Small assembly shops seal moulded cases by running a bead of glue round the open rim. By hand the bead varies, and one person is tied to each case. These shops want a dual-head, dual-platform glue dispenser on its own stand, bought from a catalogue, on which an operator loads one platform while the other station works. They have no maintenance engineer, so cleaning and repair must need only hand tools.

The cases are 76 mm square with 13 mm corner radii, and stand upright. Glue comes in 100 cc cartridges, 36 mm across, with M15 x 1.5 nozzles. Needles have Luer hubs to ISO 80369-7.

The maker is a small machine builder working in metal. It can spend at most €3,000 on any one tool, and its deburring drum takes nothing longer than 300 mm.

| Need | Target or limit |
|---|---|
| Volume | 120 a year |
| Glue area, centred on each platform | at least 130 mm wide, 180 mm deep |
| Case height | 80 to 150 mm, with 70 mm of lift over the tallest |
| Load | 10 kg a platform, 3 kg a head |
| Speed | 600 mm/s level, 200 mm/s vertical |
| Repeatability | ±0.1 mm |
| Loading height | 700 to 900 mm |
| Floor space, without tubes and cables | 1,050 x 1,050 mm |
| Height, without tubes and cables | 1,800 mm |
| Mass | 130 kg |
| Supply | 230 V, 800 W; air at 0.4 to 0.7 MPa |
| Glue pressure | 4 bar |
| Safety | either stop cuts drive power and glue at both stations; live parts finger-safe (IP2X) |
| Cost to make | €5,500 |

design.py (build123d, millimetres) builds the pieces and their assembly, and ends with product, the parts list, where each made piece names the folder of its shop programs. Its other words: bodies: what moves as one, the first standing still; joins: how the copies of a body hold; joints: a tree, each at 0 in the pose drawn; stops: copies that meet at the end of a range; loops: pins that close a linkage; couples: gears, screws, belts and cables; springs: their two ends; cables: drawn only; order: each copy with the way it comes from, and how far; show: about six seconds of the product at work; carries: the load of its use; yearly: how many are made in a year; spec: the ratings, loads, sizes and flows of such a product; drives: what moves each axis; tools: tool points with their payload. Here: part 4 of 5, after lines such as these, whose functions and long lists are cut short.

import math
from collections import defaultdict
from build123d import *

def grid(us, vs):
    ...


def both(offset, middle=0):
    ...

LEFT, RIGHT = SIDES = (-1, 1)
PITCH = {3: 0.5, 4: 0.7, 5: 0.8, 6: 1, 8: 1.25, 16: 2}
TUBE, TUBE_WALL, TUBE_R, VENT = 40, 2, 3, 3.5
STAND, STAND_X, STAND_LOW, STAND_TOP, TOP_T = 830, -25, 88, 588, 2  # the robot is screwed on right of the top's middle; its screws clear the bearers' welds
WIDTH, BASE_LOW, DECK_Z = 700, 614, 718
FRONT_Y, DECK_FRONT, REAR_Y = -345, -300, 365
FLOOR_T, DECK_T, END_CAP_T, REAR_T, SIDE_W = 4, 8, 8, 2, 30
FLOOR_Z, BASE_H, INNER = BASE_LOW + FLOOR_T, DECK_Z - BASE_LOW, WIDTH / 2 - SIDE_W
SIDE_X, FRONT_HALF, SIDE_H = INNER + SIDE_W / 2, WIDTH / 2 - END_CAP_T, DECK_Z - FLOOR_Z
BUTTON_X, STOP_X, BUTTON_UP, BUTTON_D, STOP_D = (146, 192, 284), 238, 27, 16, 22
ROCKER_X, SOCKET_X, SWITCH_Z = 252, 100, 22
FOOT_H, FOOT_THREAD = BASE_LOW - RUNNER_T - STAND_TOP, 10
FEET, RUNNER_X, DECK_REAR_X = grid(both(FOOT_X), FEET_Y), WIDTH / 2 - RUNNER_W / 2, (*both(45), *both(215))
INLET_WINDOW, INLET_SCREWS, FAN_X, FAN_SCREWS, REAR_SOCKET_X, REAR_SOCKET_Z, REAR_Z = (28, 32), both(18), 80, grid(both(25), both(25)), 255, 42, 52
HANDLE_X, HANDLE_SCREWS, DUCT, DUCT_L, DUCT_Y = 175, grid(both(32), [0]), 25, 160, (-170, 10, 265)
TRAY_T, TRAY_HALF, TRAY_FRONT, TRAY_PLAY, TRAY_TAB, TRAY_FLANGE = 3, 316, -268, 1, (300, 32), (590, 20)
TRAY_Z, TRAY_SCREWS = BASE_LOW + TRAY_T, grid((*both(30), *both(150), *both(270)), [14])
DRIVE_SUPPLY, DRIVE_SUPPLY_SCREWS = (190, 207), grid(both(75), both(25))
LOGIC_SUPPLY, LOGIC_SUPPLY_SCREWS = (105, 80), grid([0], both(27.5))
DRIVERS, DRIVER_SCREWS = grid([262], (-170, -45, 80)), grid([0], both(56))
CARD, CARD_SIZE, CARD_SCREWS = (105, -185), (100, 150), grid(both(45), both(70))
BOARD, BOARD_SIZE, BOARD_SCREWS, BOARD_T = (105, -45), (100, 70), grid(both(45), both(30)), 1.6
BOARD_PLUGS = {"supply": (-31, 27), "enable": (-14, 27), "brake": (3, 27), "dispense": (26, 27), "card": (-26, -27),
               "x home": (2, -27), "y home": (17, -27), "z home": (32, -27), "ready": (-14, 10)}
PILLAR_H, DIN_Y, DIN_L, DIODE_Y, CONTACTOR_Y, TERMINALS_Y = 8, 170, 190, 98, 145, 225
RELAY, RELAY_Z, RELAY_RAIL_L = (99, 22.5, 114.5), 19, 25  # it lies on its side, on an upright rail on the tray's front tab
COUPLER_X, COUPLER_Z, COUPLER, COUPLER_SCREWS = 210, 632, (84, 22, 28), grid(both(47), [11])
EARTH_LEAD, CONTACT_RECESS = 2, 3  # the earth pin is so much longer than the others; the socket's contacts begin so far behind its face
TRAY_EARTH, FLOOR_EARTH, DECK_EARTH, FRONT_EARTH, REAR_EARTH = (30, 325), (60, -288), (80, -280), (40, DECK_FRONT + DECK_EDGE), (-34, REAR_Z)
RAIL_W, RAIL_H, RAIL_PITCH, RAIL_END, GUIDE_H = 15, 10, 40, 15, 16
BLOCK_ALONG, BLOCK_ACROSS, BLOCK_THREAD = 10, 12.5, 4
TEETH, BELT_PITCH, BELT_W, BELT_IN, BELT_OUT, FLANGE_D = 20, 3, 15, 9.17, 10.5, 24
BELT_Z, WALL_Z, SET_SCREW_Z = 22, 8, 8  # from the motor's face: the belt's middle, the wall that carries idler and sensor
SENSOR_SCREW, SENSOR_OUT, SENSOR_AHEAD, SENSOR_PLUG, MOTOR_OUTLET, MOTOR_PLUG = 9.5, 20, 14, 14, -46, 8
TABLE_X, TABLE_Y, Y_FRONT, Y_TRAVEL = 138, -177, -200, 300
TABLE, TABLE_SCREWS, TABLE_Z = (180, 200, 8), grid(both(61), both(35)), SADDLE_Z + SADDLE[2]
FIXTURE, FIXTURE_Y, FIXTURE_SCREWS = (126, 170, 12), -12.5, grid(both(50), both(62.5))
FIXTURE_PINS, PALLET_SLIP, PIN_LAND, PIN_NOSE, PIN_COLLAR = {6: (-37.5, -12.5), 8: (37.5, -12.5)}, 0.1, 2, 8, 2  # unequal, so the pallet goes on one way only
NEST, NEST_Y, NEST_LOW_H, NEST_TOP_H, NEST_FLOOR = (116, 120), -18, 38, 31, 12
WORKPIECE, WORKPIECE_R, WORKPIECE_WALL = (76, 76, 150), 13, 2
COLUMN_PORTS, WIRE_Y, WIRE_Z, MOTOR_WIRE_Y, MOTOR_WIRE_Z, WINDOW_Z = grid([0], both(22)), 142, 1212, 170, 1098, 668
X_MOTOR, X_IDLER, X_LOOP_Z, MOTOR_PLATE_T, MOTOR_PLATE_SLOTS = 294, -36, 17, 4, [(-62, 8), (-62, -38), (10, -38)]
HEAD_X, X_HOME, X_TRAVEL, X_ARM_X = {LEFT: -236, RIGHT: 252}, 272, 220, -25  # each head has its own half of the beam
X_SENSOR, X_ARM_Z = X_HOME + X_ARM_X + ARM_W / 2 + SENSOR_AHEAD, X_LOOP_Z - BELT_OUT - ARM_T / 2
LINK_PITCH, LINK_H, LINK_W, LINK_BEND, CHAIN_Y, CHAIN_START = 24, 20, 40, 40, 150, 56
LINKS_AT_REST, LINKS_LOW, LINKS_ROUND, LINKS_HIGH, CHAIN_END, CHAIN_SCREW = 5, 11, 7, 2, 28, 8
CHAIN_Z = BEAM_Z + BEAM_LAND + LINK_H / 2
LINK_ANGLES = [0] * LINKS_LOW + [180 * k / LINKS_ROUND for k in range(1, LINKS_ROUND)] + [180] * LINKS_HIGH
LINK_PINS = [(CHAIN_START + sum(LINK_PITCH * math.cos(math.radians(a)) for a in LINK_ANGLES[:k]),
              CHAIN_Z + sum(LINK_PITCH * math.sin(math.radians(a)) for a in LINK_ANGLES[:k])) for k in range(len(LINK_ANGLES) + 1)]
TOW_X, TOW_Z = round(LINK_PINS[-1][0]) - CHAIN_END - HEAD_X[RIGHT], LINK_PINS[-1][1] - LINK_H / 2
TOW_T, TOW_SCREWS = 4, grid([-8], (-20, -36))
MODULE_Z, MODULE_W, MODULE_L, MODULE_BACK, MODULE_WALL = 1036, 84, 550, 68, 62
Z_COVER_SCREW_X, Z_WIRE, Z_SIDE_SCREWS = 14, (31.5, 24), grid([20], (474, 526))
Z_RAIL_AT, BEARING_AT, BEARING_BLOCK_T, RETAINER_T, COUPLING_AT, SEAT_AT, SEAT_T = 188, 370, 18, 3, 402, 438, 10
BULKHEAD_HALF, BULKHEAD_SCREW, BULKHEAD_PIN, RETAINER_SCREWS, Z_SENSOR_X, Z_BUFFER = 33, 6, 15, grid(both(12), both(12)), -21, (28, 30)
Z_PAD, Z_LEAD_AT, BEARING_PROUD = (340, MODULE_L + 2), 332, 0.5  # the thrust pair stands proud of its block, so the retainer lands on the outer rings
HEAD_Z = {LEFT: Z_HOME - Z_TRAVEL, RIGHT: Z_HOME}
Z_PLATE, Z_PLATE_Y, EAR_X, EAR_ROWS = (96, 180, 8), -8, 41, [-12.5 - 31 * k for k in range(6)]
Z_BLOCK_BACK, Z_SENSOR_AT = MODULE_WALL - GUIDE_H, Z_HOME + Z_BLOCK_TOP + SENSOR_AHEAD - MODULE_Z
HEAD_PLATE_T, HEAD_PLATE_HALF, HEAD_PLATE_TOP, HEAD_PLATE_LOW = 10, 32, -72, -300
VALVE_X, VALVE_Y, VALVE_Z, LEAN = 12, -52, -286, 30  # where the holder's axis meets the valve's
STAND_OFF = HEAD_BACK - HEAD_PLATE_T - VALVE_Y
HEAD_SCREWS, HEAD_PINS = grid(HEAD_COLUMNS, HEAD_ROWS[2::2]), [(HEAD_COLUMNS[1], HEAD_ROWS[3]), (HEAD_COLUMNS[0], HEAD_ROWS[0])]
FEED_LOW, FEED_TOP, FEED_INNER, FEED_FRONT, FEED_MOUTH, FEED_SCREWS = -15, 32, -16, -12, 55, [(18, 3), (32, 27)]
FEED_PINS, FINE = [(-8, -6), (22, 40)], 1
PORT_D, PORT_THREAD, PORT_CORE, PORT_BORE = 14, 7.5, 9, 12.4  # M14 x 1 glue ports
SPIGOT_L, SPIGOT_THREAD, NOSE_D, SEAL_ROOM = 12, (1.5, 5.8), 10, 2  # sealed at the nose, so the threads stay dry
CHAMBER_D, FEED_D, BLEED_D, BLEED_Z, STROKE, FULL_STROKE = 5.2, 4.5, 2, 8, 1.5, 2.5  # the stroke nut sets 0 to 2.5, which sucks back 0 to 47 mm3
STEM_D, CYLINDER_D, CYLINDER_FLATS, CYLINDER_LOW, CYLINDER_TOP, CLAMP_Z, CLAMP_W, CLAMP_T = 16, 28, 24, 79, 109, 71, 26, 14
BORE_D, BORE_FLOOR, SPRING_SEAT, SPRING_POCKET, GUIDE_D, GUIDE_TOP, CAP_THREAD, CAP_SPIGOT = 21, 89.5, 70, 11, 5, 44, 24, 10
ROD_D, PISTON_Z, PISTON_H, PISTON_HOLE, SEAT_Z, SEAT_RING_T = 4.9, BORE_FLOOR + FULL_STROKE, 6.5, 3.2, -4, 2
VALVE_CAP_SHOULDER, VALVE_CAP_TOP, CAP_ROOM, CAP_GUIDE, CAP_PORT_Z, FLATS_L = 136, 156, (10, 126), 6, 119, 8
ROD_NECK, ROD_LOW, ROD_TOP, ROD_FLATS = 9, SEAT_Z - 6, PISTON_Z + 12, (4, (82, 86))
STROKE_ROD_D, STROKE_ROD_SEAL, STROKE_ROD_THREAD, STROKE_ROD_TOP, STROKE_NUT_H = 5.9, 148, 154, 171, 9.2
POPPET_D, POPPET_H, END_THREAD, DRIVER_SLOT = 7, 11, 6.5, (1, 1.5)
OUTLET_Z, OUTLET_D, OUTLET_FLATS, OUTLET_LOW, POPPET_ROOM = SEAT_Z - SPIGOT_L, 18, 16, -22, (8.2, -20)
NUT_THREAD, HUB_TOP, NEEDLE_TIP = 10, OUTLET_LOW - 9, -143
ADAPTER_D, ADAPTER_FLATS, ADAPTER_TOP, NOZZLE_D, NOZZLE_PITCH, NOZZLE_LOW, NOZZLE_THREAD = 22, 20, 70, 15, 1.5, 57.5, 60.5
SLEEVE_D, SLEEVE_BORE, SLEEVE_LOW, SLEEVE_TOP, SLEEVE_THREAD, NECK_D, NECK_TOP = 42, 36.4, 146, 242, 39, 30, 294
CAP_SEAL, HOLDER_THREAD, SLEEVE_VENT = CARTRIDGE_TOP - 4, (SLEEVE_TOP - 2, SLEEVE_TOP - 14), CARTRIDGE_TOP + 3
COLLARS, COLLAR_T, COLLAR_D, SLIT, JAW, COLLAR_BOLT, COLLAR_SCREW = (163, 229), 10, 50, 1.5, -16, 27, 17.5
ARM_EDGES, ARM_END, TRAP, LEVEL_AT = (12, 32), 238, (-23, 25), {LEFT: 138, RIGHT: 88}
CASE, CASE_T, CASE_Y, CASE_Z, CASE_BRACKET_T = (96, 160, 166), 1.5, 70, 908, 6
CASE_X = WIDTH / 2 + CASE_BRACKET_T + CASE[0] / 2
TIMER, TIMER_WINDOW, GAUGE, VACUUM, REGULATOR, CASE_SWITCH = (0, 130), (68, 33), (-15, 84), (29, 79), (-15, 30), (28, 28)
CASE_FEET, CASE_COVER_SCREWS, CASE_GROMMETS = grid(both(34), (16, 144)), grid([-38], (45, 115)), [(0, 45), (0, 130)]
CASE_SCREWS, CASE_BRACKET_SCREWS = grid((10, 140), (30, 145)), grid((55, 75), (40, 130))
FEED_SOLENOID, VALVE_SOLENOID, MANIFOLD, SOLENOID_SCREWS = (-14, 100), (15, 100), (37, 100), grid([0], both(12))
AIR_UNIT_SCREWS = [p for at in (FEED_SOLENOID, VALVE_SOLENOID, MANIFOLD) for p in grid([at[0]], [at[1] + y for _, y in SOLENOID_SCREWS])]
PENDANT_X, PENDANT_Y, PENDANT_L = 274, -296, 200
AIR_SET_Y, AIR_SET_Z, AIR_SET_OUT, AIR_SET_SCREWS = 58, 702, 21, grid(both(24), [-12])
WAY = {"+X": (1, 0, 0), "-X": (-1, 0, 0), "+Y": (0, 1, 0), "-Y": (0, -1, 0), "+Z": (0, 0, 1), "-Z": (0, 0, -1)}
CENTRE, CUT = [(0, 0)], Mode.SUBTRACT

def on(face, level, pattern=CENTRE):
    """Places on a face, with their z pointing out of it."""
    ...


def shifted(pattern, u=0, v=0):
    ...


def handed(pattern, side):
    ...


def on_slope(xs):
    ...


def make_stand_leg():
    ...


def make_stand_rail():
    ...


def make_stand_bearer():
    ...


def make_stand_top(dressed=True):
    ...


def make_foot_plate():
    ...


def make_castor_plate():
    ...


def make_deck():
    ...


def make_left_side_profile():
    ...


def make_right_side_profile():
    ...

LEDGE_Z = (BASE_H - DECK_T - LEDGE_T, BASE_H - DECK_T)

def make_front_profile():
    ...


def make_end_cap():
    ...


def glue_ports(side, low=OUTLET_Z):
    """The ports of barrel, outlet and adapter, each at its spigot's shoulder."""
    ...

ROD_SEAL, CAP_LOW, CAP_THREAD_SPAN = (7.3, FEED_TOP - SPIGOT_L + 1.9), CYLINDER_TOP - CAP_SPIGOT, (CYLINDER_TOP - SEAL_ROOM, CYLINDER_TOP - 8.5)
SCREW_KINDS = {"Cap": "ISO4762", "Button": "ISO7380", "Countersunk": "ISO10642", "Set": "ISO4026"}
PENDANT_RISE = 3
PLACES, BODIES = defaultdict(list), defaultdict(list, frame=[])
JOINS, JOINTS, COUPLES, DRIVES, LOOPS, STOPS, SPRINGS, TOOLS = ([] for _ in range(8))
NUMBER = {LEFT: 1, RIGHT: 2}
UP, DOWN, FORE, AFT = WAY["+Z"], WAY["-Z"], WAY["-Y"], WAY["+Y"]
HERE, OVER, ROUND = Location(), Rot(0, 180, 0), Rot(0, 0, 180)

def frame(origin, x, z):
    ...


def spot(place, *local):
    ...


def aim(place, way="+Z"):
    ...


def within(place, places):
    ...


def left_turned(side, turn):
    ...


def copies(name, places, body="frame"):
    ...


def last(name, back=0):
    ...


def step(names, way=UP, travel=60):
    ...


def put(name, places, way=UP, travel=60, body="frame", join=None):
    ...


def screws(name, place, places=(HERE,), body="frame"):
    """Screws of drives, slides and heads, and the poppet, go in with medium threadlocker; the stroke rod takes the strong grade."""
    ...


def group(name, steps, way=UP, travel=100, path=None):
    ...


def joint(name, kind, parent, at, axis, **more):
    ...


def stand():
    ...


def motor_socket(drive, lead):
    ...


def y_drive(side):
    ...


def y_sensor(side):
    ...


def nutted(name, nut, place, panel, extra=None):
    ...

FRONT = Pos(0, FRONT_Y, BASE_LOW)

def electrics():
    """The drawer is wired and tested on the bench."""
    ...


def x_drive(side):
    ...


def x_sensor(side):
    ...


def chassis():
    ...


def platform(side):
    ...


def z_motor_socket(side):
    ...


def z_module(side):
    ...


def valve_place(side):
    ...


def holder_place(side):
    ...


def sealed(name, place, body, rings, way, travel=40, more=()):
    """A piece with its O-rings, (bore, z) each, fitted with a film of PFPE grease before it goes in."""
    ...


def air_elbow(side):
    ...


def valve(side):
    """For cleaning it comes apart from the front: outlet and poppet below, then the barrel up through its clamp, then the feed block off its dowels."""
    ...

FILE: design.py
def head(side):
    body, at, holder, back = f"z{NUMBER[side]}", valve_place(side), holder_place(side), STAND_OFF + HEAD_PLATE_T
    plate, turn, along = Pos(HEAD_X[side], Z_PLATE_Y, HEAD_Z[side]), left_turned(side, OVER), aim(holder_place(side))
    collars = [holder * Pos(0, 0, s) * turn for s in COLLARS]
    steps = [put("Head plate", at * Pos(0, back - HEAD_PLATE_T / 2) * left_turned(side, ROUND), body=body),
             put("Dowel 6x16", within(at, on("-Y", back, handed(FEED_PINS, side))), FORE, 20, body, ("press", "Head plate")),
             put("Dowel 6x16", within(plate, on("-Y", 0, handed(HEAD_PINS, side))), AFT, 20, body, ("press", "Head plate")), *valve(side),
             *group(body + " holder", [put("Glue trap", holder * Pos(side * TRAP[0], TRAP[1], COLLARS[0] + COLLAR_T / 2), body=body),
                                       put("Holder collar", collars[0], aim(holder, "-Z"), body=body), put("Holder collar", collars[1], along, body=body),
                                       put("Holder sleeve", holder, along, 100, body)], FORE),
             screws("Cap screw M4x16", holder, on("+Y", back, grid([side * COLLAR_SCREW], COLLARS)), body),
             screws("Cap screw M4x50", holder, on("-Y", JAW, grid([side * COLLAR_BOLT], COLLARS)), body),
             *sealed("Cartridge adapter", holder, body, [(10, FEED_MOUTH - SPIGOT_L + SEAL_ROOM / 2)], along, 30),
             step(copies("Cartridge", holder, body) + copies("Cartridge piston", holder, body), along, 210),
             {"put": copies("Level sensor", holder * Pos(0, 0, LEVEL_AT[side]) * OVER, body), "in_place": "tied"},
             *sealed("Holder cap", holder, body, [(30, CAP_SEAL)], along), put("Air fitting", holder * Pos(0, 0, NECK_TOP), along, 10, body)]
    JOINS.extend([[last("Holder collar", k), last("Holder sleeve"), "clamp"] for k in (0, 1)] + [[last("Level sensor"), last("Cartridge"), "clamp"]])
    name = ("Left Z plate", "Right Z plate")[side > 0]
    return [put(name, plate, FORE, body=body),
            screws("Cap screw M4x12", plate, on("-Y", 4.5 - Z_PLATE[2], grid(both(EAR_X), EAR_ROWS[:4])), body), *group(body + " head", steps, FORE, 40),
            screws("Cap screw M5x16", plate, on("-Y", -Z_PLATE[2] - HEAD_PLATE_T, handed(HEAD_SCREWS, side)), body)]


def link_body(side, k):
    if k >= len(LINK_ANGLES):
        return f"x{NUMBER[side]}"
    return "frame" if k < LINKS_AT_REST else f"chain{NUMBER[side]} link {k + 1}"  # the first links hinge too, but never leave the beam


def drag_chain(side):
    body, bracket = f"x{NUMBER[side]}", Pos(HEAD_X[side] + TOW_X, MODULE_BACK, TOW_Z)
    places = [Pos(side * x, CHAIN_Y, z) * left_turned(side, ROUND) * Rot(0, -a, 0) for (x, z), a in zip(LINK_PINS, LINK_ANGLES + [180])]
    names = copies("Chain fixed end", places[0])
    for k, place in enumerate(places[:-1]):
        names += copies("Chain link", place, link_body(side, k))
        if k >= LINKS_AT_REST:
            swing = [limit + LINK_ANGLES[k - 1] - LINK_ANGLES[k] for limit in (0, LINK_BEND)]  # the stops inside the links are left out
            joint(link_body(side, k), "hinge", link_body(side, k - 1), spot(place), aim(place, "-Y"), range=swing, limp=True)
    LOOPS.append({"between": [link_body(side, len(LINK_ANGLES) - 1), body], "at": spot(places[-1]), "axis": AFT})
    return [put("Chain bracket", bracket, AFT, body=body), screws("Button screw M4x10", bracket, on("+Y", TOW_T, TOW_SCREWS), body),
            *[{"put": [name], "in_place": "opened"} for name in names + copies("Chain moving end", places[-1], body)],  # the cheeks spring over the pins
            screws("Button screw M4x8", places[0], on("+Z", 3 - LINK_H / 2, grid([-CHAIN_END], both(CHAIN_SCREW)))),
            screws("Button screw M4x8", places[-1], on("-Z", LINK_H / 2 - 3, grid([CHAIN_END], both(CHAIN_SCREW))), body)]


def clinched(sheet, case, *faces):
    return [put("Clinch nut", within(case, on(*face)), WAY[face[0]], 5, join=("press", sheet)) for face in faces]


def controller(side):
    case, (inward, outward) = Pos(side * CASE_X, CASE_Y, CASE_Z), ("-X", "+X")[::side]
    timer, switch, gauge, vacuum, regulator = (case * frame((x, 0, z), "+X", "-Y") for x, z in (TIMER, CASE_SWITCH, GAUGE, VACUUM, REGULATOR))
    inside, tabs = CASE[0] / 2 - CASE_T, [("+Z", 2 * CASE_T, CASE_COVER_SCREWS), ("-Z", CASE[2] - 2 * CASE_T, CASE_COVER_SCREWS)]
    steps = [put("Controller chassis", case), *clinched("Controller chassis", case, ("+X", -inside, CASE_SCREWS), *tabs),
             put("Timer", timer, FORE, 80, join=("snap", "Controller chassis")), put("Controller switch", switch, FORE, join=("snap", "Controller chassis")),
             *nutted("Pressure gauge", "Panel nut M16", gauge, CASE_T), *nutted("Vacuum valve", "Panel nut M10", vacuum, CASE_T),
             *nutted("Pressure regulator", "Panel nut M22", regulator, CASE_T),
             put("Grommet", within(case, on("+Y", CASE[1], CASE_GROMMETS)), AFT, 20, join=("snap", "Controller chassis")),
             *group(f"controller {NUMBER[side]} cover", [put("Controller cover", case), *clinched("Controller cover", case, ("-X", inside, CASE_SCREWS)),
                                                         put("Solenoid valve", [case * Pos(*at, CASE_T) for at in (FEED_SOLENOID, VALVE_SOLENOID)]),
                                                         put("Air manifold", case * Pos(*MANIFOLD, CASE_T)), screws("Button screw M3x6", case, on("-Z", 0, AIR_UNIT_SCREWS)),
                                                         put("Controller foot", [case * Pos(p) for p in CASE_FEET], DOWN, 20, join=("glue", "Controller cover"))], WAY["+X"], 100),
             *[screws("Button screw M3x5", case, on(face, z, CASE_COVER_SCREWS)) for face, z in (("-Z", 0), ("+Z", CASE[2]))]]
    wall, pair = Pos(side * WIDTH / 2, CASE_Y, CASE_Z), CASE_BRACKET_SCREWS[::3] if side == RIGHT else CASE_BRACKET_SCREWS[1:3]
    return [put("Controller bracket", wall * Pos(side * CASE_BRACKET_T / 2, 0), WAY[outward]), screws("Countersunk screw M4x10", wall, on(outward, side * CASE_BRACKET_T, pair)),
            *group(f"controller {NUMBER[side]}", steps, WAY[outward]), screws("Button screw M3x10", wall, on(inward, 0, CASE_SCREWS))]


def air_set():
    at = Pos(WIDTH / 2 + AIR_SET_OUT, AIR_SET_Y, AIR_SET_Z)
    names = copies("Air set", at) + copies("Air set ring", at * Pos(0, 0, 16)) + copies("Air set bowl", at) + copies("Air set inlet", within(at, on("-Y", -28, [(4, 4)])))
    return [step(names, WAY["+X"]), screws("Button screw M4x10", at, on("+X", 3 - AIR_SET_OUT, AIR_SET_SCREWS))]


def pendant(side):
    at = Pos(side * PENDANT_X, PENDANT_Y, DECK_Z)
    names = copies("Pendant", at) + copies("Pendant keypad", at * Pos(0, 0, 26) * Rot(PENDANT_RISE, 0, 0)) + copies("Pendant hanger", at * Pos(0, PENDANT_L, 25))
    JOINS.append([names[0], "Deck-1", "rests"])
    return [step(names), put("Pendant plug", at * frame((0, 0, 14), "+X", "-Y"), FORE, 10, join=("press", "Pendant")),
            put("Pendant plug", FRONT * frame((side * SOCKET_X, -3, SWITCH_Z), "+X", "-Y"), FORE, 10)]


ORDER = [*stand(), *group("chassis", chassis()), put("Cap screw M8x12", on("-Z", STAND_TOP - TOP_T - TUBE_WALL, FEET), DOWN, 55), *electrics(), *air_set()]
for hand in SIDES:
    ORDER += [*z_module(hand), *head(hand), *drag_chain(hand), *controller(hand), *platform(hand), *pendant(hand)]
    JOINS.append([last("Pendant plug"), f"Pendant socket-{NUMBER[hand]}", "press"])  # each plug is pushed on and held by its two jack screws


# ---- Cables and tubes
# The plugs on the boards, the push-in fittings in the controllers and the ties of the looms are left out
BLACK, GREY, RED, ORANGE, TUBING = "black rubber", "grey plastic", "red plastic", "#d9731c plastic", "#e4e6e8 plastic"
LIVE, NEUTRAL, EARTHED, MAINS_D = "#6b4226 plastic", "#2c64c0 plastic", "#8fb020 plastic", 2.6  # H05V-K singles of 1 mm2, good for 10 A
LOOM_Z, TERMINAL_Z, BEND = 644, 632, 3.1  # the drawer's loom passes under the Y motors and the drip pans; BEND: radius in diameters
BOARD_Z, SOCKET_Y, PLUG_Y, PLUG_Z = TRAY_Z + PILLAR_H + BOARD_T, TRAY_FRONT + COUPLER[1], TRAY_FRONT - TRAY_PLAY - COUPLER[1] / 2, FLOOR_Z + COUPLER[2]
LEAD_PAIR = [(RED, 0), (BLACK, 2.5)]  # single wires, like the earths; the other cables carry their return


def run(d, corners, body="frame", side=RIGHT):
    """Straight lengths with rounded corners."""
    points = [Vector(p) for p in handed(corners, side)]
    ways = [(b - a).normalized() for a, b in zip(points, points[1:])]
    stops = [(points[0], ways[0])]
    for p, a, b in zip(points[1:], ways, ways[1:]):
        back = BEND * d * math.tan(math.radians(a.get_angle(b)) / 2)
        stops += [(p - a * back, a)] * ((p - a * back - stops[-1][0]).dot(a) > 1) + [(p + b * back, b)]
    stops = stops[:len(stops) - ((points[-1] - stops[-1][0]).dot(ways[-1]) < 1)] + [(points[-1], ways[-1])]
    return [[body, list(p), list(way)] for p, way in stops]


def hanging(start, free, end):
    """A smooth length between two runs, through (body, point) pairs."""
    points = [Vector(start[-1][1]), *[Vector(p) for _, p in free], Vector(end[0][1])]
    return start + [[body, list(p), list(((b - Vector(p)).normalized() + (Vector(p) - a).normalized()).normalized())]
                    for (body, p), a, b in zip(free, points, points[2:])] + end


def cable(d, finish, through):
    return {"d": d, "finish": finish, "through": through}


def wire(d, finish, side, *corners):
    return cable(d, finish, run(d, corners, side=side))


def mains(side, *corners, apart=(0, 0, 3)):
    """Live and neutral, side by side."""
    return [wire(MAINS_D, lead, side, *[tuple(Vector(p) + Vector(apart) * k) for p in corners]) for k, lead in enumerate((LIVE, NEUTRAL))]


def drawer_wiring(side):
    drive, logic, driver, card, relay = DRIVE_SUPPLY[0] - 107.5, LOGIC_SUPPLY[0] - 41, DRIVERS[0][0] - 46, CARD[0] + 47.5, TRAY_FRONT + TRAY_T + 0.7 * (RELAY[2] + 4)
    rows = [y for _, y in DRIVERS]

    def from_board(name, *corners, z=LOOM_Z):
        return [(*plug(side, name), BOARD_Z), (*plug(side, name), z), *[(*p, z)[:3] for p in corners]]

    return [*mains(side, (24, 212, 620), (40, 212, 620), (40, 22, 620), (170, 22, 620), (170, SOCKET_Y, 620)),
            *mains(side, (174, SOCKET_Y, 620), (174, 26, 620), (53, 26, 620), (53, 118, 620), (logic, 118, 620)),
            *mains(side, (logic, 125, 628), (29, 125, 628)), *mains(side, (29, 160, 628), (drive, 160, 628)),
            wire(MAINS_D, EARTHED, side, (24, 246, 628), (drive, 246, 628)),
            wire(MAINS_D, EARTHED, side, (24, 240, 636), (46, 240, 636), (46, 112, 636), (logic, 112, 636)),
            wire(2, RED, side, (logic, DIODE_Y, 636), (24, DIODE_Y, 636)),
            *[wire(4, RED, side, (drive, 175 + 5 * k, 636), (69 - 5 * k, 175 + 5 * k, 636), (69 - 5 * k, 146 - 5 * k, 636), (202 - 5 * k, 146 - 5 * k, 636),
                   (202 - 5 * k, y + 32, 636), (driver, y + 32, 636)) for k, y in enumerate(rows[::-1])],
            *[wire(5, BLACK, side, (driver, y + 10, 628), (199 - 6 * k, y + 10, 628), (199 - 6 * k, SOCKET_Y, 622)) for k, y in enumerate(rows)],
            wire(3, GREY, side, (card, rows[0] - 24, TERMINAL_Z), (driver, rows[0] - 24, TERMINAL_Z)),
            *[wire(3, GREY, side, (card, 20 * k - 160, TERMINAL_Z), (167 - 4 * k, 20 * k - 160, TERMINAL_Z), (167 - 4 * k, y - 24, TERMINAL_Z), (driver, y - 24, TERMINAL_Z))
              for k, y in enumerate(rows[1:])],
            wire(4, GREY, side, (card, -225, TERMINAL_Z), (178, -225, TERMINAL_Z), (178, SOCKET_Y, TERMINAL_Z)),
            wire(3, RED, side, *from_board("supply", (48, 12), (48, 45, 634), (logic, 45, 634))),
            wire(3, GREY, side, *from_board("card", (CARD[0], -100, 634), (CARD[0], CARD[1] + 72.5, 634))),
            wire(2, RED, side, *from_board("enable", (44, -60), (44, relay, 640))),
            wire(2, BLACK, side, *from_board("brake", (186, 8), (186, SOCKET_Y))),
            wire(2, GREY, side, *from_board("ready", (158, -35), (180, rows[2] - 12), (205, rows[2] - 12, TERMINAL_Z), (driver, rows[2] - 12, TERMINAL_Z), z=641)),
            *[wire(2, GREY, side, *from_board(axis + " home", (171 + 3 * k, -100), (171 + 3 * k, SOCKET_Y))) for k, axis in enumerate("xyz")],
            wire(4, BLACK, side, *from_board("dispense", (59, 16), (59, 290), (REAR_SOCKET_X, 290), *[(REAR_SOCKET_X, y, BASE_LOW + REAR_SOCKET_Z) for y in (335, REAR_Y - 10)])),
            *[wire(d, lead, side, (x, relay, 639), (x, y, 639), (to, y, 639), (to, SOCKET_Y, 639)) for d, lead, x, y, to in ((3, RED, 32, -90, 184), (2, GREY, 36, -94, 180))]]


def panel_wiring(side):
    """From the front panel and the Y drive to the top of the drawer plug on the floor."""
    motor, sensor, pendant = motor_socket(y_drive(side), 180) * Pos(0, 0, MOTOR_PLUG), y_sensor(side) * Pos(SENSOR_PLUG, 0, 2.5), BASE_LOW + SWITCH_Z
    wires = [*mains(side, (ROCKER_X + 9, FRONT_Y + 26, 630), (ROCKER_X + 9, -298, 630), (ROCKER_X + 9, -298, 658), *landing(248, 3, 658), apart=(-3, 0, 0)),
             *mains(side, (ROCKER_X - 6, FRONT_Y + 26, 636), (ROCKER_X - 6, -304, 636), (ROCKER_X - 6, -304, 656), *landing(241, -4, 656), apart=(-3, 0, 0)),
             wire(4, GREY, side, (SOCKET_X, FRONT_Y + 12, pendant), (SOCKET_X, -305, pendant), (150, -296, 662), *landing(172, -7, 662)),
             wire(5, BLACK, RIGHT, spot(motor), spot(motor, 0, 0, 17), *handed([(INNER - 19, spot(motor, 0, 0, 17)[1], 676), *ducted(INNER - 19, 676, 212, 7)], side)),
             wire(2, GREY, RIGHT, spot(sensor), spot(sensor, 32, 0, 0), *handed(landing(172, 5, spot(sensor)[2]), side))]
    for k, (x, depth, d, lead) in enumerate([*[(x, 24, 2, GREY) for x in BUTTON_X], (STOP_X, 42, 3, RED)]):
        back = FRONT * on_slope([x])[0]
        wires.append(wire(d, lead, side, spot(back, 0, 0, -depth), spot(back, 0, 0, -depth - 10), *landing(182 + 8 * k, -8, 660)))
    return wires


def landing(x, y, z):
    """The last corners of a lead that drops into the drawer plug."""
    return [(x, PLUG_Y + y, z), (x, PLUG_Y + y, PLUG_Z)]


def ducted(x, z, to_x, to_y):
    """Out of the ducts' front end, and across to the drawer plug."""
    return [(x, PLUG_Y + to_y, z), *landing(to_x, to_y, z)]


def plug(side, name):
    """A plug of the interface board, as the right-hand set sees it: the boards aren't mirrored."""
    return BOARD[0] + side * BOARD_PLUGS[name][0], BOARD[1] + BOARD_PLUGS[name][1]


def through_chain(side, y):
    middles = [((a[0] + b[0]) / 2, (a[1] + b[1]) / 2) for a, b in zip(LINK_PINS, LINK_PINS[1:])]
    return [[link_body(side, k), [side * x, y, z], [side * math.cos(math.radians(a)), 0, math.sin(math.radians(a))]]
            for k, ((x, z), a) in enumerate(zip(middles, LINK_ANGLES)) if k >= LINKS_AT_REST - 1]


def in_line(name, a, b, body):
    """Fits a connector in the middle of a cable's straight length, and gives the ends of that length."""
    a, b = Vector(a), Vector(b)
    ORDER.append({"put": copies(name, Plane((a + b) / 2, z_dir=b - a).location, body), "in_place": "threaded"})
    return [tuple(a), tuple(b)]


def gantry_wiring(side):
    body, x, top, lead_z = f"x{NUMBER[side]}", HEAD_X[side], LINK_PINS[-1][1], MODULE_Z + Z_LEAD_AT
    outlet, sensor = spot(motor_socket(x_drive(side), 90 * side), 0, 0, MOTOR_PLUG), spot(x_sensor(side), SENSOR_PLUG, 0, 2.5)
    lead, out, high, exit_z = (x + Z_WIRE[0], Z_WIRE[1]), side * (LINK_PINS[-1][0] - CHAIN_END), MODULE_Z + MODULE_L + 24, MOTOR_WIRE_Z + 1.5
    return [wire(5, BLACK, side, *ducted(INNER - 19, 663, 220, 7)[::-1], (INNER - 19, 100, 663), (INNER - 19, MOTOR_WIRE_Y, WINDOW_Z), (SIDE_X, MOTOR_WIRE_Y, WINDOW_Z),
                 (SIDE_X, MOTOR_WIRE_Y, exit_z), (SIDE_X, outlet[1], exit_z), (X_MOTOR, outlet[1], exit_z), (X_MOTOR, *outlet[1:])),
            wire(2, GREY, side, *ducted(INNER - 8, 663, 214, 0)[::-1], (INNER - 8, 140, WINDOW_Z - 5), (SIDE_X + 4, 140, WINDOW_Z - 5), (SIDE_X + 4, 144, WIRE_Z - 6),
                 (305, 144, WIRE_Z - 6), (316, *sensor[1:]), (X_SENSOR + SENSOR_PLUG, *sensor[1:])),
            cable(5, BLACK, run(5, [*ducted(INNER - 19, WINDOW_Z, 228, 7)[::-1], (INNER - 19, 133, WINDOW_Z), (SIDE_X, 133, WINDOW_Z), (SIDE_X, 139.5, WIRE_Z),
                                    (3.5, 139.5, WIRE_Z), (3.5, 139.5, CHAIN_Z + 1.5), (CHAIN_START, 139.5, CHAIN_Z)], side=side) + through_chain(side, 139.5)
                  + run(5, [(out, 139.5, top), (side * 205, 139.5, top), *in_line("Z motor connector", (side * 205, 130, top + 60), (x + 22, 80, top + 105), body),
                            (x + 44, 74, top + 150), (x + 56, 60, high - 45), (x + 48, 54, high), (*lead, high), (*lead, spot(z_motor_socket(side), 0, 0, MOTOR_PLUG)[2])], body)),
            cable(2, GREY, run(2, [*ducted(INNER - 8, WINDOW_Z, 222, 0)[::-1], (INNER - 8, 139, WINDOW_Z), (SIDE_X, 139, WINDOW_Z), (SIDE_X, 145, WIRE_Z), (4, 145, WIRE_Z),
                                   (4, 145, CHAIN_Z), (CHAIN_START, 145, CHAIN_Z)], side=side) + through_chain(side, 145)
                  + run(2, [(out, 145, top), (side * 215, 145, top), *in_line("Z sensor connector", (side * 215, 135, lead_z), (x + Z_SENSOR_X, 84, lead_z), body),
                            (x + Z_SENSOR_X, MODULE_WALL - 4, lead_z), (x + Z_SENSOR_X, MODULE_WALL - 2.5, MODULE_Z + Z_SENSOR_AT - SENSOR_PLUG)], body))]


ARCH = {LEFT: [(-268, 95, 1468), (-302, 85, 1567), (-362, 60, 1617), (-448, 30, 1580), (-508, 0, 1465), (-510, -10, 1390), (-477, -25, 1315)],
        RIGHT: [(270, 95, 1433), (317, 85, 1483), (352, 70, 1528), (378, 55, 1572), (420, 40, 1656), (476, 20, 1688), (520, -5, 1604), (479, -25, 1498)]}
LEAD_PLUG = {LEFT: [(-499, -27, 1371), (-486, -32, 1340)], RIGHT: [(512, -28, 1540), (494, -32, 1511)]}
LEAD_SPLICE = {LEFT: [(-459, -45, 1275), (-445, -56, 1215)], RIGHT: [(462, -50, 1456), (424, -68, 1424)]}
LEAD_TAIL = {LEFT: [(46, -12, 272), (22, -25, 240)], RIGHT: [(-4, -22, 278), (-28, -16, 260)]}
BUNDLE, TIE_R = [(-0.8, 2), (-0.8, -2), (2.3, 0)], 5
PENDANT_LOOP = {LEFT: [(-274, -390, 704), (-275, -424, 588), (-314, -430, 407), (-310, -430, 277), (-282, -430, 159), (-206, -430, 111), (-120, -430, 151), (-67, -430, 280),
                       (-95, -430, 399), (-118, -430, 511), (-112, -427, 593)],
                RIGHT: [(270, -390, 706), (268, -424, 588), (248, -430, 381), (260, -430, 293), (287, -430, 207), (263, -430, 110), (191, -430, 80), (111, -430, 106),
                        (77, -430, 204), (109, -430, 335), (103, -430, 488), (96, -427, 593)]}


def arch_stations(side):
    """Places along the arch, with z along the bundle."""
    points = [Vector(p) for p in ARCH[side]]
    ways = [(b - a).normalized() for a, b in zip(points, points[1:])]
    return [Plane(p, Vector(AFT).cross(a + b) * side, a + b).location for p, a, b in zip(points, ways[:1] + ways, ways + ways[-1:])]


def arch_ties(side):
    """Cable ties: a turn round the bundle, and a trimmed tail."""
    turns = [[at * Rot(0, 0, a) * Pos(TIE_R, 0, a / 200 - 1) for a in range(0, 451, 45)] for at in arch_stations(side)[1:]]
    return [cable(1.5, BLACK, [[f"z{NUMBER[side]}", spot(p), aim(p, "+Y")] for p in [*turn, turn[-1] * Pos(0, 8)]]) for turn in turns]


def rising(unit, u, v, to=60):
    """Up from a port or terminal on top of a solenoid valve."""
    return [(unit[0] + u, unit[1] + v, z) for z in (CASE_T + 32, to)]

def head_lines(side):
    """Cartridge air, valve air and the level sensor's lead, from the controller through the chain and over the arch."""
    carriage, slide, holder, top, rear = f"x{NUMBER[side]}", f"z{NUMBER[side]}", holder_place(side), LINK_PINS[-1][1], CASE_Y + CASE[1]
    case, elbow, trap, out = Pos(side * CASE_X, CASE_Y, CASE_Z), Pos(spot(air_elbow(side), 0, 16, 9.5)), COLLARS[0] + COLLAR_T / 2 + 76, LINK_PINS[-1][0] - CHAIN_END

    def beside(*points):
        return [spot(holder, *p) for p in handed(points, side)]

    starts = [[spot(case, *p) for p in points] for points in (
        [*rising(FEED_SOLENOID, 4, 15), (-4, 120, 130), (-4, 185, 130)],
        [*rising(VALVE_SOLENOID, 4, 15), (0.5, 120, 130), (0.5, 189, 130)],
        [(4.5, 70, 130), (4.5, 193, 130)])]
    ends = [beside((2, 10, 340), (TRAP[0] + 3, TRAP[1], 290), (TRAP[0] + 3, TRAP[1], trap)),
            beside((4, -8, 335), (-22, -16, 300)) + [spot(elbow, side * 30, 4, 92), spot(elbow, 0, 0, 69), spot(elbow)],
            in_line("Lead splice", *LEAD_SPLICE[side], slide) + beside(*LEAD_TAIL[side], *[(-24 * side, y, LEVEL_AT[side] + 2) for y in (-25, -12)])]
    lines = [cable(4, TUBING, run(4, beside((TRAP[0] - 3, TRAP[1], trap), (TRAP[0] - 3, TRAP[1], NECK_TOP + 30), (0, 0, NECK_TOP + 30), (0, 0, NECK_TOP + 16)), slide))]
    for k, (start, end, (d, finish)) in enumerate(zip(starts, ends, ((4, TUBING), (4, TUBING), (3, BLACK)))):
        y, riser, behind = CHAIN_Y + 1 + 5 * k, side * (SIDE_X + 8), rear + 25 + 4 * k
        fixed = run(d, start + [(riser, behind, start[-1][2]), (riser, behind, CHAIN_Z), (side * 200, 190 + 5 * k, CHAIN_Z), (side * 5, 190 + 5 * k, CHAIN_Z),
                                (side * 5, y, CHAIN_Z), (side * CHAIN_START, y, CHAIN_Z)])
        rise = run(d, handed([(out, y, top), (222 - 4 * k, y, top), (226 - 4 * k, y - 12, top + 30)], side), carriage)
        arch = [(carriage if n < 1 else slide, spot(at, BUNDLE[k][0], side * BUNDLE[k][1], 0)) for n, at in enumerate(arch_stations(side))]
        before = fixed + through_chain(side, y) + rise
        if finish == BLACK:
            before, arch = hanging(before, arch[:-1], run(d, in_line("Lead plug", *LEAD_PLUG[side], slide), slide)), arch[-1:]
        lines.append(cable(d, finish, hanging(before, arch, run(d, end, slide))))
    return lines


def controller_lines(side):
    case, socket, (mx, my), (rx, rz) = Pos(side * CASE_X, CASE_Y, CASE_Z), BASE_LOW + REAR_SOCKET_Z, MANIFOLD, REGULATOR
    air, tap, low = (WIDTH / 2 + AIR_SET_OUT + 4, AIR_SET_Y + 28), AIR_SET_Z + 4 + 2.5 * side, CASE_GROMMETS[0][1]

    def inside(*points):
        return [spot(case, *p) for p in points]

    feed = [(*air, tap), (air[0], 200, tap), (SIDE_X + 4, 200, 778)] if side == RIGHT else [
        (*air, tap), (air[0], 120, tap), (WIDTH / 2 + 5, 200, DECK_Z + 3), (SIDE_X + 8, REAR_Y - 3, DECK_Z + 2.5), (-SIDE_X - 8, REAR_Y - 3, DECK_Z + 2.5), (-SIDE_X, 200, DECK_Z + 2.5)]
    tubes = [(4, (mx, my - 20, 10), (mx, 60, 10), (rx + 4, 56, rz - 4), (rx + 4, 40, rz - 4)),  # manifold to regulator
             (4, (mx, my + 20, 10), (mx, 140, 10), (VALVE_SOLENOID[0] - 4, 140, 10), (VALVE_SOLENOID[0] - 4, my + 25, 10)),  # manifold to the valve's solenoid
             (3, (mx, my - 13, CASE_T + 16), (mx, my - 13, VACUUM[1]), (VACUUM[0] + 2, 50, VACUUM[1]), (VACUUM[0] + 2, 28, VACUUM[1])),  # manifold to ejector
             (4, (rx - 4, 40, rz - 4), (rx - 4, 52, rz - 4), (FEED_SOLENOID[0], 65, 16), (FEED_SOLENOID[0], my - 25, 16)),  # regulator to the cartridge's solenoid
             (3, (rx - 4, 40, rz + 4), (rx - 4, 55, rz + 4), (GAUGE[0], 55, GAUGE[1]), (GAUGE[0], 22, GAUGE[1])),  # regulator to gauge
             (3, *rising(FEED_SOLENOID, 4, -15, VACUUM[1]), (VACUUM[0] - 2, 50, VACUUM[1]), (VACUUM[0] - 2, 28, VACUUM[1]))]  # its exhaust to the ejector's suction port
    return [wire(4, TUBING, RIGHT, *feed, (side * (SIDE_X + 4), 200, CASE_Z - 20), (side * (SIDE_X + 4), 258, CASE_Z + low),
                 *inside((4, 188, low), (4, 145, low), (mx, my + 13, low), (mx, my + 13, CASE_T + 16))),
            wire(7, BLACK, RIGHT, *handed([(REAR_SOCKET_X, REAR_Y + 40, socket), (REAR_SOCKET_X, REAR_Y + 80, socket), (SIDE_X - 22, REAR_Y + 20, DECK_Z + 15),
                                           (SIDE_X, 300, 783), (SIDE_X - 4, 215, 848), (SIDE_X - 4, 270, CASE_Z + low)], side),
                 *inside((-3, 200, low), (-3, 138, low), (-20, 105, 120), (-20, 70, 120))),
            *[wire(d, TUBING, RIGHT, *inside(*corners)) for d, *corners in tubes],
            *[wire(2, lead, RIGHT, *inside(*rising(unit, 5 - u, 0, 122), (unit[0] + 5 - u, 70, 122))) for unit in (FEED_SOLENOID, VALVE_SOLENOID) for lead, u in LEAD_PAIR],
            *[wire(2, lead, RIGHT, *inside(*shifted([(CASE_SWITCH[0], 17, CASE_SWITCH[1]), (CASE_SWITCH[0], 35, CASE_SWITCH[1]), (38, 95, 70), (26, 95, 122), (26, 70, 122)], u)))
              for lead, u in LEAD_PAIR]]


def pendant_cable(side):
    start, end = (side * PENDANT_X, PENDANT_Y - 38, DECK_Z + 14), (side * SOCKET_X, FRONT_Y - 41, BASE_LOW + SWITCH_Z)
    return cable(7, ORANGE, hanging([["frame", start, FORE]], [("frame", p) for p in PENDANT_LOOP[side]], [["frame", end, AFT]]))


def shared_wiring():
    rear, relay, inlet, terminals = BASE_LOW + REAR_Z, TRAY_FRONT + TRAY_T + RELAY[2] + 4, REAR_Y + REAR_T - 24, TERMINALS_Y + 25
    tray, floor_tag, deck, ledge = TRAY_Z + 1.4, FLOOR_Z + 1.4, DECK_Z - DECK_T - 1.4, BASE_LOW + LEDGE_Z[0] - 1.4
    earths = [[(15, terminals, 628), (15, 280, 628), (TRAY_EARTH[0], 305, tray), (TRAY_EARTH[0], TRAY_EARTH[1] - 5, tray)],
              [(-15, terminals, 643), (-15, 300, 643), (REAR_EARTH[0], 340, 643), (REAR_EARTH[0], REAR_Y - 1.4, 643), (REAR_EARTH[0], REAR_Y - 1.4, rear - 5)],
              [(24, 205, 626), (36, 205, 626), (36, 18, 626), (170, 18, 626), (170, SOCKET_Y, 626)],
              [*landing(171, -1, 656)[::-1], (150, -279, 656), (100, FLOOR_EARTH[1], floor_tag), (FLOOR_EARTH[0] + 5, FLOOR_EARTH[1], floor_tag)],
              [*landing(176, 0, 685)[::-1], (120, DECK_EARTH[1], 685), (98, DECK_EARTH[1], deck), (DECK_EARTH[0] + 5, DECK_EARTH[1], deck)],
              [*landing(180, -3, 678)[::-1], (90, FRONT_EARTH[1], 678), (62, FRONT_EARTH[1], ledge), (FRONT_EARTH[0] + 5, FRONT_EARTH[1], ledge)]]
    return [*[wire(MAINS_D, lead, RIGHT, (x, inlet, rear), (x, terminals, rear)) for x, lead in ((-7, LIVE), (0, EARTHED), (7, NEUTRAL))],
            *[wire(MAINS_D, EARTHED, RIGHT, *corners) for corners in earths],
            wire(3, RED, RIGHT, (0, relay, 638), (0, 40, 638), (0, 80, 668), (0, CONTACTOR_Y - 22.5, 668)), wire(3, RED, RIGHT, (10, DIODE_Y - 6, 638), (10, relay, 638)),
            *[wire(2, lead, RIGHT, (14 - u, DIODE_Y + 6, 642), (14 - u, 113 + u, 642), (34 - u, 113 + u, 642), (34 - u, 300, 642), (FAN_X - 15 - u, 330, 639), (FAN_X - 15 - u, REAR_Y - 15, 639))
              for lead, u in LEAD_PAIR]]


CABLES = shared_wiring() + [c for s in SIDES for c in (*drawer_wiring(s), *panel_wiring(s), *gantry_wiring(s), *head_lines(s), *arch_ties(s), *controller_lines(s), pendant_cable(s))]


# ---- Pieces
def made(name, material, finish, **more):
    return {name: {"folder": name.lower().replace(" ", "_"), "material": material, "finish": finish, **more}}


def family(material, finish, *names):
    return {name: made(name, material, finish)[name] for name in names}


def bought(what, material, finish, grams=None, *threads, **more):
    return {"bought": what, "material": material, "finish": finish, **({"grams": grams} if grams else {}), **({"threads": list(threads)} if threads else {}), **more}


def thread(d, pitch, span, male=True, place=HERE):
    return {"male": male, "d": d, "pitch": pitch, "from": spot(place, 0, 0, span[0]), "to": spot(place, 0, 0, span[1])}


def tappings(m, span, pattern):
    return [thread(m, PITCH[m], span, False, Pos(p)) for p in pattern]


def spigot(shoulder, way=-1):
    return thread(PORT_D, FINE, [shoulder + way * z for z in SPIGOT_THREAD])


def feed_ports(side):
    return [thread(PORT_D, FINE, (mouth, -PORT_THREAD), False, port) for mouth, port in zip((0, OUTLET_Z - FEED_LOW, 0), glue_ports(side))]


PLATE, PROFILE, SHEET, STAINLESS, SILVER = "aluminium 6061-T6", "aluminium 6063-T6", "aluminium 5052-H32", "stainless steel 303", "anodised aluminium"
GUIDE, BALL_SCREW = "miniature linear guide MGN15C, rail cut to length", "ball screw 12 x 10 with flange nut, ends machined"
STEPPER, BRAKED = "stepper motor NEMA 23, 1.2 N m, 3 A, long shaft, plug-in lead", "stepper motor NEMA 23, 1.2 N m, 3 A, long shaft, plug-in lead, with spring-applied brake 24 V 5 W"
CHAIN, CASTOR, CARTRIDGE = "drag chain 15 x 30, pitch 24, bend radius 35", "swivel castor 63 with brake", "glue cartridge 100 cc with piston, nozzle M15 x 1.5"
TEACH, AIR, MAINS_SWITCH, E_STOP = "teach pendant, DE-15", "filter regulator G1/4 with gauge and fittings, 1 MPa", "rocker switch KCD4, two poles, 250 V 16 A", "emergency stop button 22 mm, 2 NC, 24 V 6 A"
IDLER, SENSOR, GX16 = "toothed idler HTD 3M, 20 teeth, with two ball bearings, bore 7", "slotted photo sensor with plug, 5 mm slot, NPN, 24 V 15 mA", "circular connector GX16, 3 poles, 24 V 5 A"
PIECES = {
    **family("mild steel S235", "#d9d8cf paint", "Stand leg", "Stand rail", "Stand bearer", "Stand top", "Foot plate", "Castor plate"),
    **family(PROFILE, SILVER, "Left side profile", "Right side profile", "Front profile", "Left column", "Right column", "Beam", "X cover", "Z housing", "Z cover"),
    **family(PLATE, SILVER, "Deck", "Centre stop", "Y motor mount", "Y idler bracket", "Y belt arm", "Saddle", "Cover block", "Table", "X carriage",
             "X belt arm", "Z bottom cap", "Z top cap", "Bearing block", "Z motor seat", "Z block", "Z wing", "Left Z plate", "Right Z plate", "Head plate",
             "Valve clamp", "Holder collar"),
    **family(SHEET, SILVER, "Floor", "Runner", "Electrics tray", "Drip pan", "Y cover", "Rear panel", "Column cap", "Bearing retainer"),
    **family("stainless steel 304", "stainless steel", "Home flag", "Chain bracket"),
    **family("steel DC01", "#e8e8e4 paint", "Motor hood", "Controller chassis", "Controller cover"),
    **family("phenolic laminate", "#a8481c plastic", "Fixture plate", "Pallet"),
    **family("PA6", "#ecebdf plastic", "Nest base", "Nest top"),
    **made("Controller bracket", SHEET, "black paint"),
    **family("mild steel S235", "zinc steel", "X motor plate", "X idler plate"),
    **family(STAINLESS, "stainless steel", "X idler axle", "Y idler axle"),
    **made("End cap", PLATE, "#8c9096 paint"),
    **made("Interface board", "FR4", "#1d6b3a plastic"),
    **made("Left feed block", PLATE, SILVER, threads=feed_ports(LEFT)),
    **made("Right feed block", PLATE, SILVER, threads=feed_ports(RIGHT)),
    **made("Valve barrel", STAINLESS, "stainless steel", threads=[spigot(FEED_TOP), thread(CAP_THREAD, FINE, CAP_THREAD_SPAN, False)]),
    **made("Valve cap", PLATE, SILVER, threads=[thread(CAP_THREAD, FINE, (CAP_THREAD_SPAN[0], CAP_THREAD_SPAN[1] + 1)),
                                                thread(5, PITCH[5], (0, -8), False, on("-Y", -CYLINDER_D / 2, [(0, CAP_PORT_Z)])[0])]),
    **made("Valve piston", "brass C360", "brass"),
    **made("Valve rod", STAINLESS, "stainless steel", threads=[thread(3, PITCH[3], (SEAT_Z - 1, ROD_LOW)), thread(3, PITCH[3], (PISTON_Z + 1.4, ROD_TOP))]),
    **made("Stroke rod", STAINLESS, "stainless steel", threads=[thread(4, PITCH[4], (STROKE_ROD_THREAD, STROKE_ROD_TOP)),
                                                                *tappings(3, (PISTON_Z + PISTON_H, PISTON_Z + PISTON_H + END_THREAD), CENTRE)]),
    **made("Poppet", STAINLESS, "stainless steel", threads=tappings(3, (0, -END_THREAD), CENTRE)),
    **made("Valve seat", "acetal (POM)", "white plastic"),
    **made("Valve outlet", STAINLESS, "stainless steel", threads=[spigot(OUTLET_Z, 1), thread(NUT_THREAD, FINE, (OUTLET_LOW - 2, OUTLET_LOW - 8))]),
    **made("Needle nut", PLATE, SILVER, threads=[thread(NUT_THREAD, FINE, (OUTLET_LOW - 1, HUB_TOP + 0.2), False)]),
    **made("Cartridge adapter", "acetal (POM)", "#6cb4d4 plastic", threads=[spigot(FEED_MOUTH), thread(NOZZLE_D, NOZZLE_PITCH, (ADAPTER_TOP, NOZZLE_THREAD), False)]),
    **made("Valve spring", "stainless steel 304", "stainless steel"),
    **made("Holder sleeve", "stainless steel 304", "stainless steel", threads=[thread(SLEEVE_THREAD, FINE, (HOLDER_THREAD[0], HOLDER_THREAD[1] - 1), False)]),
    **made("Holder cap", PLATE, SILVER, threads=[thread(SLEEVE_THREAD, FINE, HOLDER_THREAD), *tappings(5, (NECK_TOP, NECK_TOP - 8), CENTRE)]),
    **{name: {"bought": f"{SCREW_KINDS[name.split()[0]]} {name.split()[2]}"} for name in PLACES if " screw M" in name},
    **{name: bought(f"ORING {name.split()[1]}x1.5", "rubber FKM", "black rubber") for name in PLACES if name.startswith("O-ring")},
    **{name: bought(f"push-in cable grommet, hole x wall {name.split()[2]}", "TPE", "black rubber") for name in PLACES if name.startswith("Cable bush")},
    **{f"Panel nut M{m}": bought(f"panel nut M{m} x 1", "brass", "nickel", None, thread(m, FINE, (0, 3), False)) for m in (10, 16, 22)},
    **{f"{name} {ring}": bought(what, "steel", "steel") for ring in ("inner", "outer") for name, what in
       (("Thrust bearing", "angular-contact ball bearing 708A, 8 x 22 x 7"), ("End bearing", "BEARING 608"))},
    **{name: bought(GUIDE, "steel", "steel") for name in ("X rail", "Y rail", "Z rail")},
    "Nut M16": {"bought": "ISO4035 M16"}, **{f"Nut M{m}": {"bought": f"ISO4032 M{m}"} for m in (3, 4)}, "Clinch nut": {"bought": "CLINCH M3"},
    "Washer M4": {"bought": "ISO7089 M4"}, "Seal washer": {"bought": "NYLON M4"}, "Stroke nut": {"bought": "DIN466 M4"}, "Thin nut M4": {"bought": "ISO4035 M4"},
    "Dowel 6x12": {"bought": "ISO2338 6x12"}, "Dowel 6x16": {"bought": "ISO2338 6x16"}, "Controller foot": {"bought": "FOOT 18x8", "finish": "black rubber"},
    **{f"Locating pin {d}": bought(f"hardened bullet-nosed locating pin {d} p6 x 30 with collar", "steel", "steel") for d in FIXTURE_PINS},
    "Low-head bolt": bought("ultra-low-head socket screw M8 x 16", "steel", "zinc steel", None, thread(8, PITCH[8], (0, -16))),
    "Levelling foot": bought("levelling foot 70, M16 steel stud", "PA6", "black plastic", 260, thread(16, PITCH[16], (35, STAND_LOW + 30))),
    "Castor fork": bought(CASTOR, "steel", "zinc steel", 330), "Castor wheel": bought(CASTOR, "PA6", "#d8d2ae plastic"),
    "Rubber foot": bought("rubber-metal buffer 40 x 22, M8 stud and M8 threaded insert", "rubber", "black rubber", None, thread(8, PITCH[8], (0, -14)),
                          *tappings(8, (FOOT_H, FOOT_H - FOOT_THREAD), CENTRE)),
    "Guide block": bought(GUIDE, "steel", "steel", 59, *tappings(3, (GUIDE_H, GUIDE_H - BLOCK_THREAD), grid(both(BLOCK_ALONG), both(BLOCK_ACROSS)))),
    "Motor": bought(STEPPER, "steel", "black paint", 500), "Motor rotor": bought(STEPPER, "steel", "steel", 220), "Motor plug": bought(STEPPER, "PA6", "white plastic"),
    "Brake motor": bought(BRAKED, "steel", "black paint", 880), "Brake motor rotor": bought(BRAKED, "steel", "steel", 240), "Brake motor plug": bought(BRAKED, "PA6", "white plastic"),
    "Idler": bought(IDLER, "aluminium", "aluminium"), "Idler inner rings": bought(IDLER, "steel", "steel"),
    "Pulley": bought("timing pulley HTD 3M, 20 teeth, one flange, bore 8", "aluminium", "aluminium", None, thread(4, PITCH[4], (0, -5.5), False, on("-X", -BELT_IN, [(0, SET_SCREW_Z)])[0])),
    "X belt": bought("timing belt HTD 720-3M-15", "rubber", "black rubber"), "Y belt": bought("timing belt HTD 1170-3M-15", "rubber", "black rubber"),
    "Belt clamp": bought("toothed clamp plate HTD 3M-15", "aluminium", "aluminium"),
    "Home sensor": bought(SENSOR, "PC", "black plastic"), "Sensor plug": bought(SENSOR, "PA6", "white plastic"),
    "Buffer": bought("polyurethane buffer block 25 x 8 x 12, 90 Shore A", "TPU", "black rubber"),
    "Long buffer": bought("polyurethane buffer 8 x 20, M3 stud", "TPU", "black rubber", None, thread(3, PITCH[3], (0, -4))),
    "Ball screw": bought(BALL_SCREW, "steel", "steel", None, thread(8, FINE, (BEARING_AT + BEARING_BLOCK_T - 1, COUPLING_AT - 3))),
    "Ball nut": bought(BALL_SCREW, "steel", "steel"),
    "Locknut": bought("self-locking bearing nut M8 x 1", "steel", "blackened steel", None, thread(8, FINE, (0, 6.5), False)),
    "Coupling": bought("disc coupling with clamp hubs 20 x 26, bores 6 and 8", "aluminium", "aluminium"),
    **{name: bought(CHAIN, "PA6", "black plastic") for name in ("Chain link", "Chain fixed end", "Chain moving end")},
    "Push button": bought("metal push button 16 mm, 24 V 2 A", "stainless steel", "chrome", 18, thread(BUTTON_D, FINE, (0, -16))),
    "Stop button": bought(E_STOP, "PA6", "#e0a21c plastic", None, thread(STOP_D, FINE, (0, -16))), "Stop mushroom": bought(E_STOP, "PA6", "#c81e24 plastic"),
    "Power switch": bought(MAINS_SWITCH, "PA6", "black plastic"), "Power rocker": bought(MAINS_SWITCH, "PC", "#9c1420 plastic"),
    "Pendant socket": bought("D-sub socket DE-15", "PA6", "nickel"), "Pendant plug": bought("moulded D-sub plug DE-15 of the pendant cable", "PVC", "#e07820 plastic"),
    "Pendant": bought(TEACH, "ABS", "#1c1e24 plastic", 330), "Pendant keypad": bought(TEACH, "PC", "#b4c0d4 plastic"), "Pendant hanger": bought(TEACH, "ABS", "#e08850 plastic"),
    "Drive supply": bought("enclosed power supply 230 V to 48 V 7.3 A 350 W", "aluminium", "aluminium", 760, *tappings(4, (0, 6), DRIVE_SUPPLY_SCREWS)),
    "Logic supply": bought("enclosed power supply 230 V to 24 V 2.2 A 50 W", "aluminium", "aluminium", 230, *tappings(3, (0, 6), LOGIC_SUPPLY_SCREWS)),
    "Stepper driver": bought("microstepping driver EM870S with ready output, 20 to 80 V 7 A", "aluminium", "black paint", 260),
    "Motion card": bought("three-axis dispensing motion controller card, 24 V 5 W", "FR4", "#1d6b3a plastic", 120),
    "Pillar": bought("hexagon pillar M3 x 8", "brass", "brass", None, thread(3, PITCH[3], (0, -4)), *tappings(3, (PILLAR_H, 2), CENTRE)),
    "Jack post": bought("D-sub hexagon post, 5 high, M3 stud", "brass", "nickel", None, thread(3, PITCH[3], (0, -4))),
    **{name: bought("DIN rail 35 x 7.5", "steel", "zinc steel") for name in ("DIN rail", "Relay rail")}, "Earth tag": bought("ring terminal M4 of the earth wire", "copper", "tin"),
    "Safety relay": bought("two-channel safety relay with reset, 22.5 x 99 x 114.5, 24 V 2 W", "PA6", "#e0c020 plastic", 140),
    "Diode module": bought("rail module of two diodes with one cathode, 60 V 3 A", "PA6", "grey plastic"),
    "Contactor": bought("contactor, four poles 250 V 20 A, coil 24 V 3 W", "PA6", "grey plastic", 230),
    "Terminal block": bought("rail terminal blocks L, N, PE with end clamps, 250 V 24 A", "PA6", "grey plastic"),
    "Mains inlet": bought("mains inlet IEC C14 with slow fuse, 250 V 6.3 A", "PA6", "black plastic"),
    "Fan": bought("fan 60 x 15, 24 V 2 W", "PA6", "black plastic", None, *tappings(4, (0, 15), FAN_SCREWS)),
    "Rear socket": bought(GX16, "zinc", "nickel", 9, thread(16, FINE, (0, -12))), "Rear plug": bought(GX16, "zinc", "nickel", 14),
    "Drawer plug": bought(f"drawer connector with guide pins, 20 contacts 250 V 10 A and 36 for signals, plug half, shrouded, earth pin leading by {EARTH_LEAD} mm", "PA6", "black plastic"),
    "Drawer socket": bought(f"drawer connector with floating insert, 20 contacts 250 V 10 A and 36 for signals, socket half, finger-safe IP2X, contacts recessed {CONTACT_RECESS} mm", "PA6", "black plastic"),
    "Z motor connector": bought("in-line connector M12, 6 poles, 60 V 5 A", "PA6", "black plastic"),
    "Z sensor connector": bought("in-line connector M8, 3 poles, 24 V 3 A", "PA6", "black plastic"),
    "Lead plug": bought("in-line connector, 3 poles, 24 V 3 A", "PA6", "black plastic"), "Lead splice": bought("sleeved in-line splice, 3 poles, 24 V 3 A", "PVC", "black plastic"),
    "Cable duct": bought("self-adhesive open cable duct 25 x 25", "PVC", "grey plastic"),
    "Handle": bought("bow handle, 64 between its M4 holes", "PA6", "black plastic", None, *tappings(4, (0, 10), HANDLE_SCREWS)),
    "Timer": bought("digital dispense timer 72 x 36, two channels, 24 V 3 W", "ABS", "#14161c plastic", 110),
    "Controller switch": bought("rocker switch KCD1, 24 V 6 A", "PA6", "#14602c plastic"),
    "Pressure gauge": bought("panel pressure gauge 40, 1 MPa", "steel", "#8c949c plastic", 60, thread(BUTTON_D, FINE, (0, -22))),
    "Vacuum valve": bought("panel vacuum ejector with needle valve, M10 x 1", "brass", "brass", None, thread(10, FINE, (0, -28))),
    "Pressure regulator": bought("panel air regulator 0.7 MPa, M22 x 1", "PA6", "#1c1014 plastic", 60, thread(STOP_D, FINE, (0, -40))),
    "Solenoid valve": bought("3/2 solenoid valve M5, 24 V 3 W", "aluminium", "black paint", 70, *tappings(3, (0, 6), SOLENOID_SCREWS)),
    "Air manifold": bought("air manifold block, four ports M5", "aluminium", "aluminium", None, *tappings(3, (0, 6), SOLENOID_SCREWS)),
    "Grommet": bought("rubber grommet 20 x 16", "rubber", "black rubber"),
    "Air set": bought(AIR, "aluminium", "black paint", 210), "Air set ring": bought(AIR, "PA6", "#c02038 plastic"), "Air set bowl": bought(AIR, "PC", "clear"),
    "Air set inlet": bought(AIR, "brass", "nickel"),
    "Air fitting": bought("push-in fitting M5, 4 mm tube", "brass", "nickel", None, thread(5, PITCH[5], (0, -4))),
    "Air elbow": bought("push-in swivel elbow M5, 4 mm tube", "brass", "nickel", None, thread(5, PITCH[5], (0, -4))),
    "Thumb screw": bought("knurled thumb screw M4 x 6", "steel", "black plastic", None, thread(4, PITCH[4], (0, -6))),
    "Needle": bought("dispensing needle 13 G x 100, Luer hub", "stainless steel", "stainless steel"),
    "Cartridge": bought(CARTRIDGE, "HDPE", "#ecebdc plastic", None, thread(NOZZLE_D, NOZZLE_PITCH, (NOZZLE_THREAD, ADAPTER_TOP + 1))),
    "Cartridge piston": bought(CARTRIDGE, "HDPE", "white plastic"),
    "Glue trap": bought("in-line filter trap 20 x 80, 4 mm tube", "aluminium", "aluminium", 35),
    "Level sensor": bought("capacitive level sensor with strap clip, 24 V 10 mA", "TPU", "#303234 plastic"),
    "Nest liner": bought("self-adhesive bevelled sponge rubber strip 10 x 4", "rubber", "black rubber"),
    "Workpiece": bought("moulded case that is being glued", "ABS", "#cfc9b4 plastic", prop=True),
}


def rolled(side, travel):
    """The drag chain's bend rolls half as far as its carriage travels; the three hinges that stay in the bend follow by themselves."""
    start, bend = LINKS_LOW + side * travel / (2 * LINK_PITCH), 180 / LINKS_ROUND
    return {link_body(side, k): round(bend * max(0, min(k + 1, start + LINKS_ROUND) - max(k, start)) + LINK_ANGLES[k - 1] - LINK_ANGLES[k], 2)
            for k in range(LINKS_AT_REST, len(LINK_ANGLES)) if not LINKS_LOW <= k < LINKS_LOW + 3}


def show():
    rim, half, straight = TABLE_Z + TABLE[2] + 2 * FIXTURE[2] + NEST_FLOOR + WORKPIECE[2], (WORKPIECE[0] - WORKPIECE_WALL) / 2, 30
    path = [(s * u, s * v) for s in (1, -1) for u, v in ((half, straight), (straight, half), (-straight, half), (-half, straight))]

    def over(u, v, share=1):
        move = {}
        for s in SIDES:
            x, y = share * (s * (TABLE_X - VALVE_X + u) - HEAD_X[s]), share * (VALVE_Y - TABLE_Y - FIXTURE_Y - NEST_Y - v)
            move |= {f"x{NUMBER[s]}": x, f"y{NUMBER[s]}": y, **rolled(s, x)}
        return move

    def traverse(*shares):
        return [{"move": over(*path[-1], share), "seconds": 0.35, "steady": True} for share in shares]

    def above(gap):
        return {f"z{NUMBER[s]}": rim + gap - HEAD_Z[s] - VALVE_Z - NEEDLE_TIP for s in SIDES}

    return [{"move": above(85), "seconds": 1}, *traverse(0.5, 1), {"move": above(1.5), "seconds": 0.6}, {"move": {"valve1": STROKE}, "seconds": 0.1},
            *[{"move": over(*p), "seconds": 0.1 if k % 2 else 0.6, "steady": True} for k, p in enumerate(path)],
            {"move": {"valve1": 0}, "seconds": 0.1}, {"move": above(85), "seconds": 0.6}, *traverse(0.5, 0)]


def placed(name, part):
    return [place * part for place in PLACES[name]]


if __name__ == "__main__":
    assembly = Compound(children=[
        *placed("Stand leg", make_stand_leg()),  # Stand leg
        *placed("Stand rail", make_stand_rail()),  # Stand rail
        *placed("Foot plate", make_foot_plate()),  # Foot plate
        *placed("Castor plate", make_castor_plate()),  # Castor plate
        *placed("Stand bearer", make_stand_bearer()),  # Stand bearer
        *placed("Stand top", make_stand_top()),  # Stand top
        *placed("Deck", make_deck()),  # Deck
        *placed("Left side profile", make_left_side_profile()),  # Left side profile
        *placed("Right side profile", make_right_side_profile()),  # Right side profile
        *placed("Front profile", make_front_profile()),  # Front profile
        *placed("End cap", make_end_cap()),  # End cap
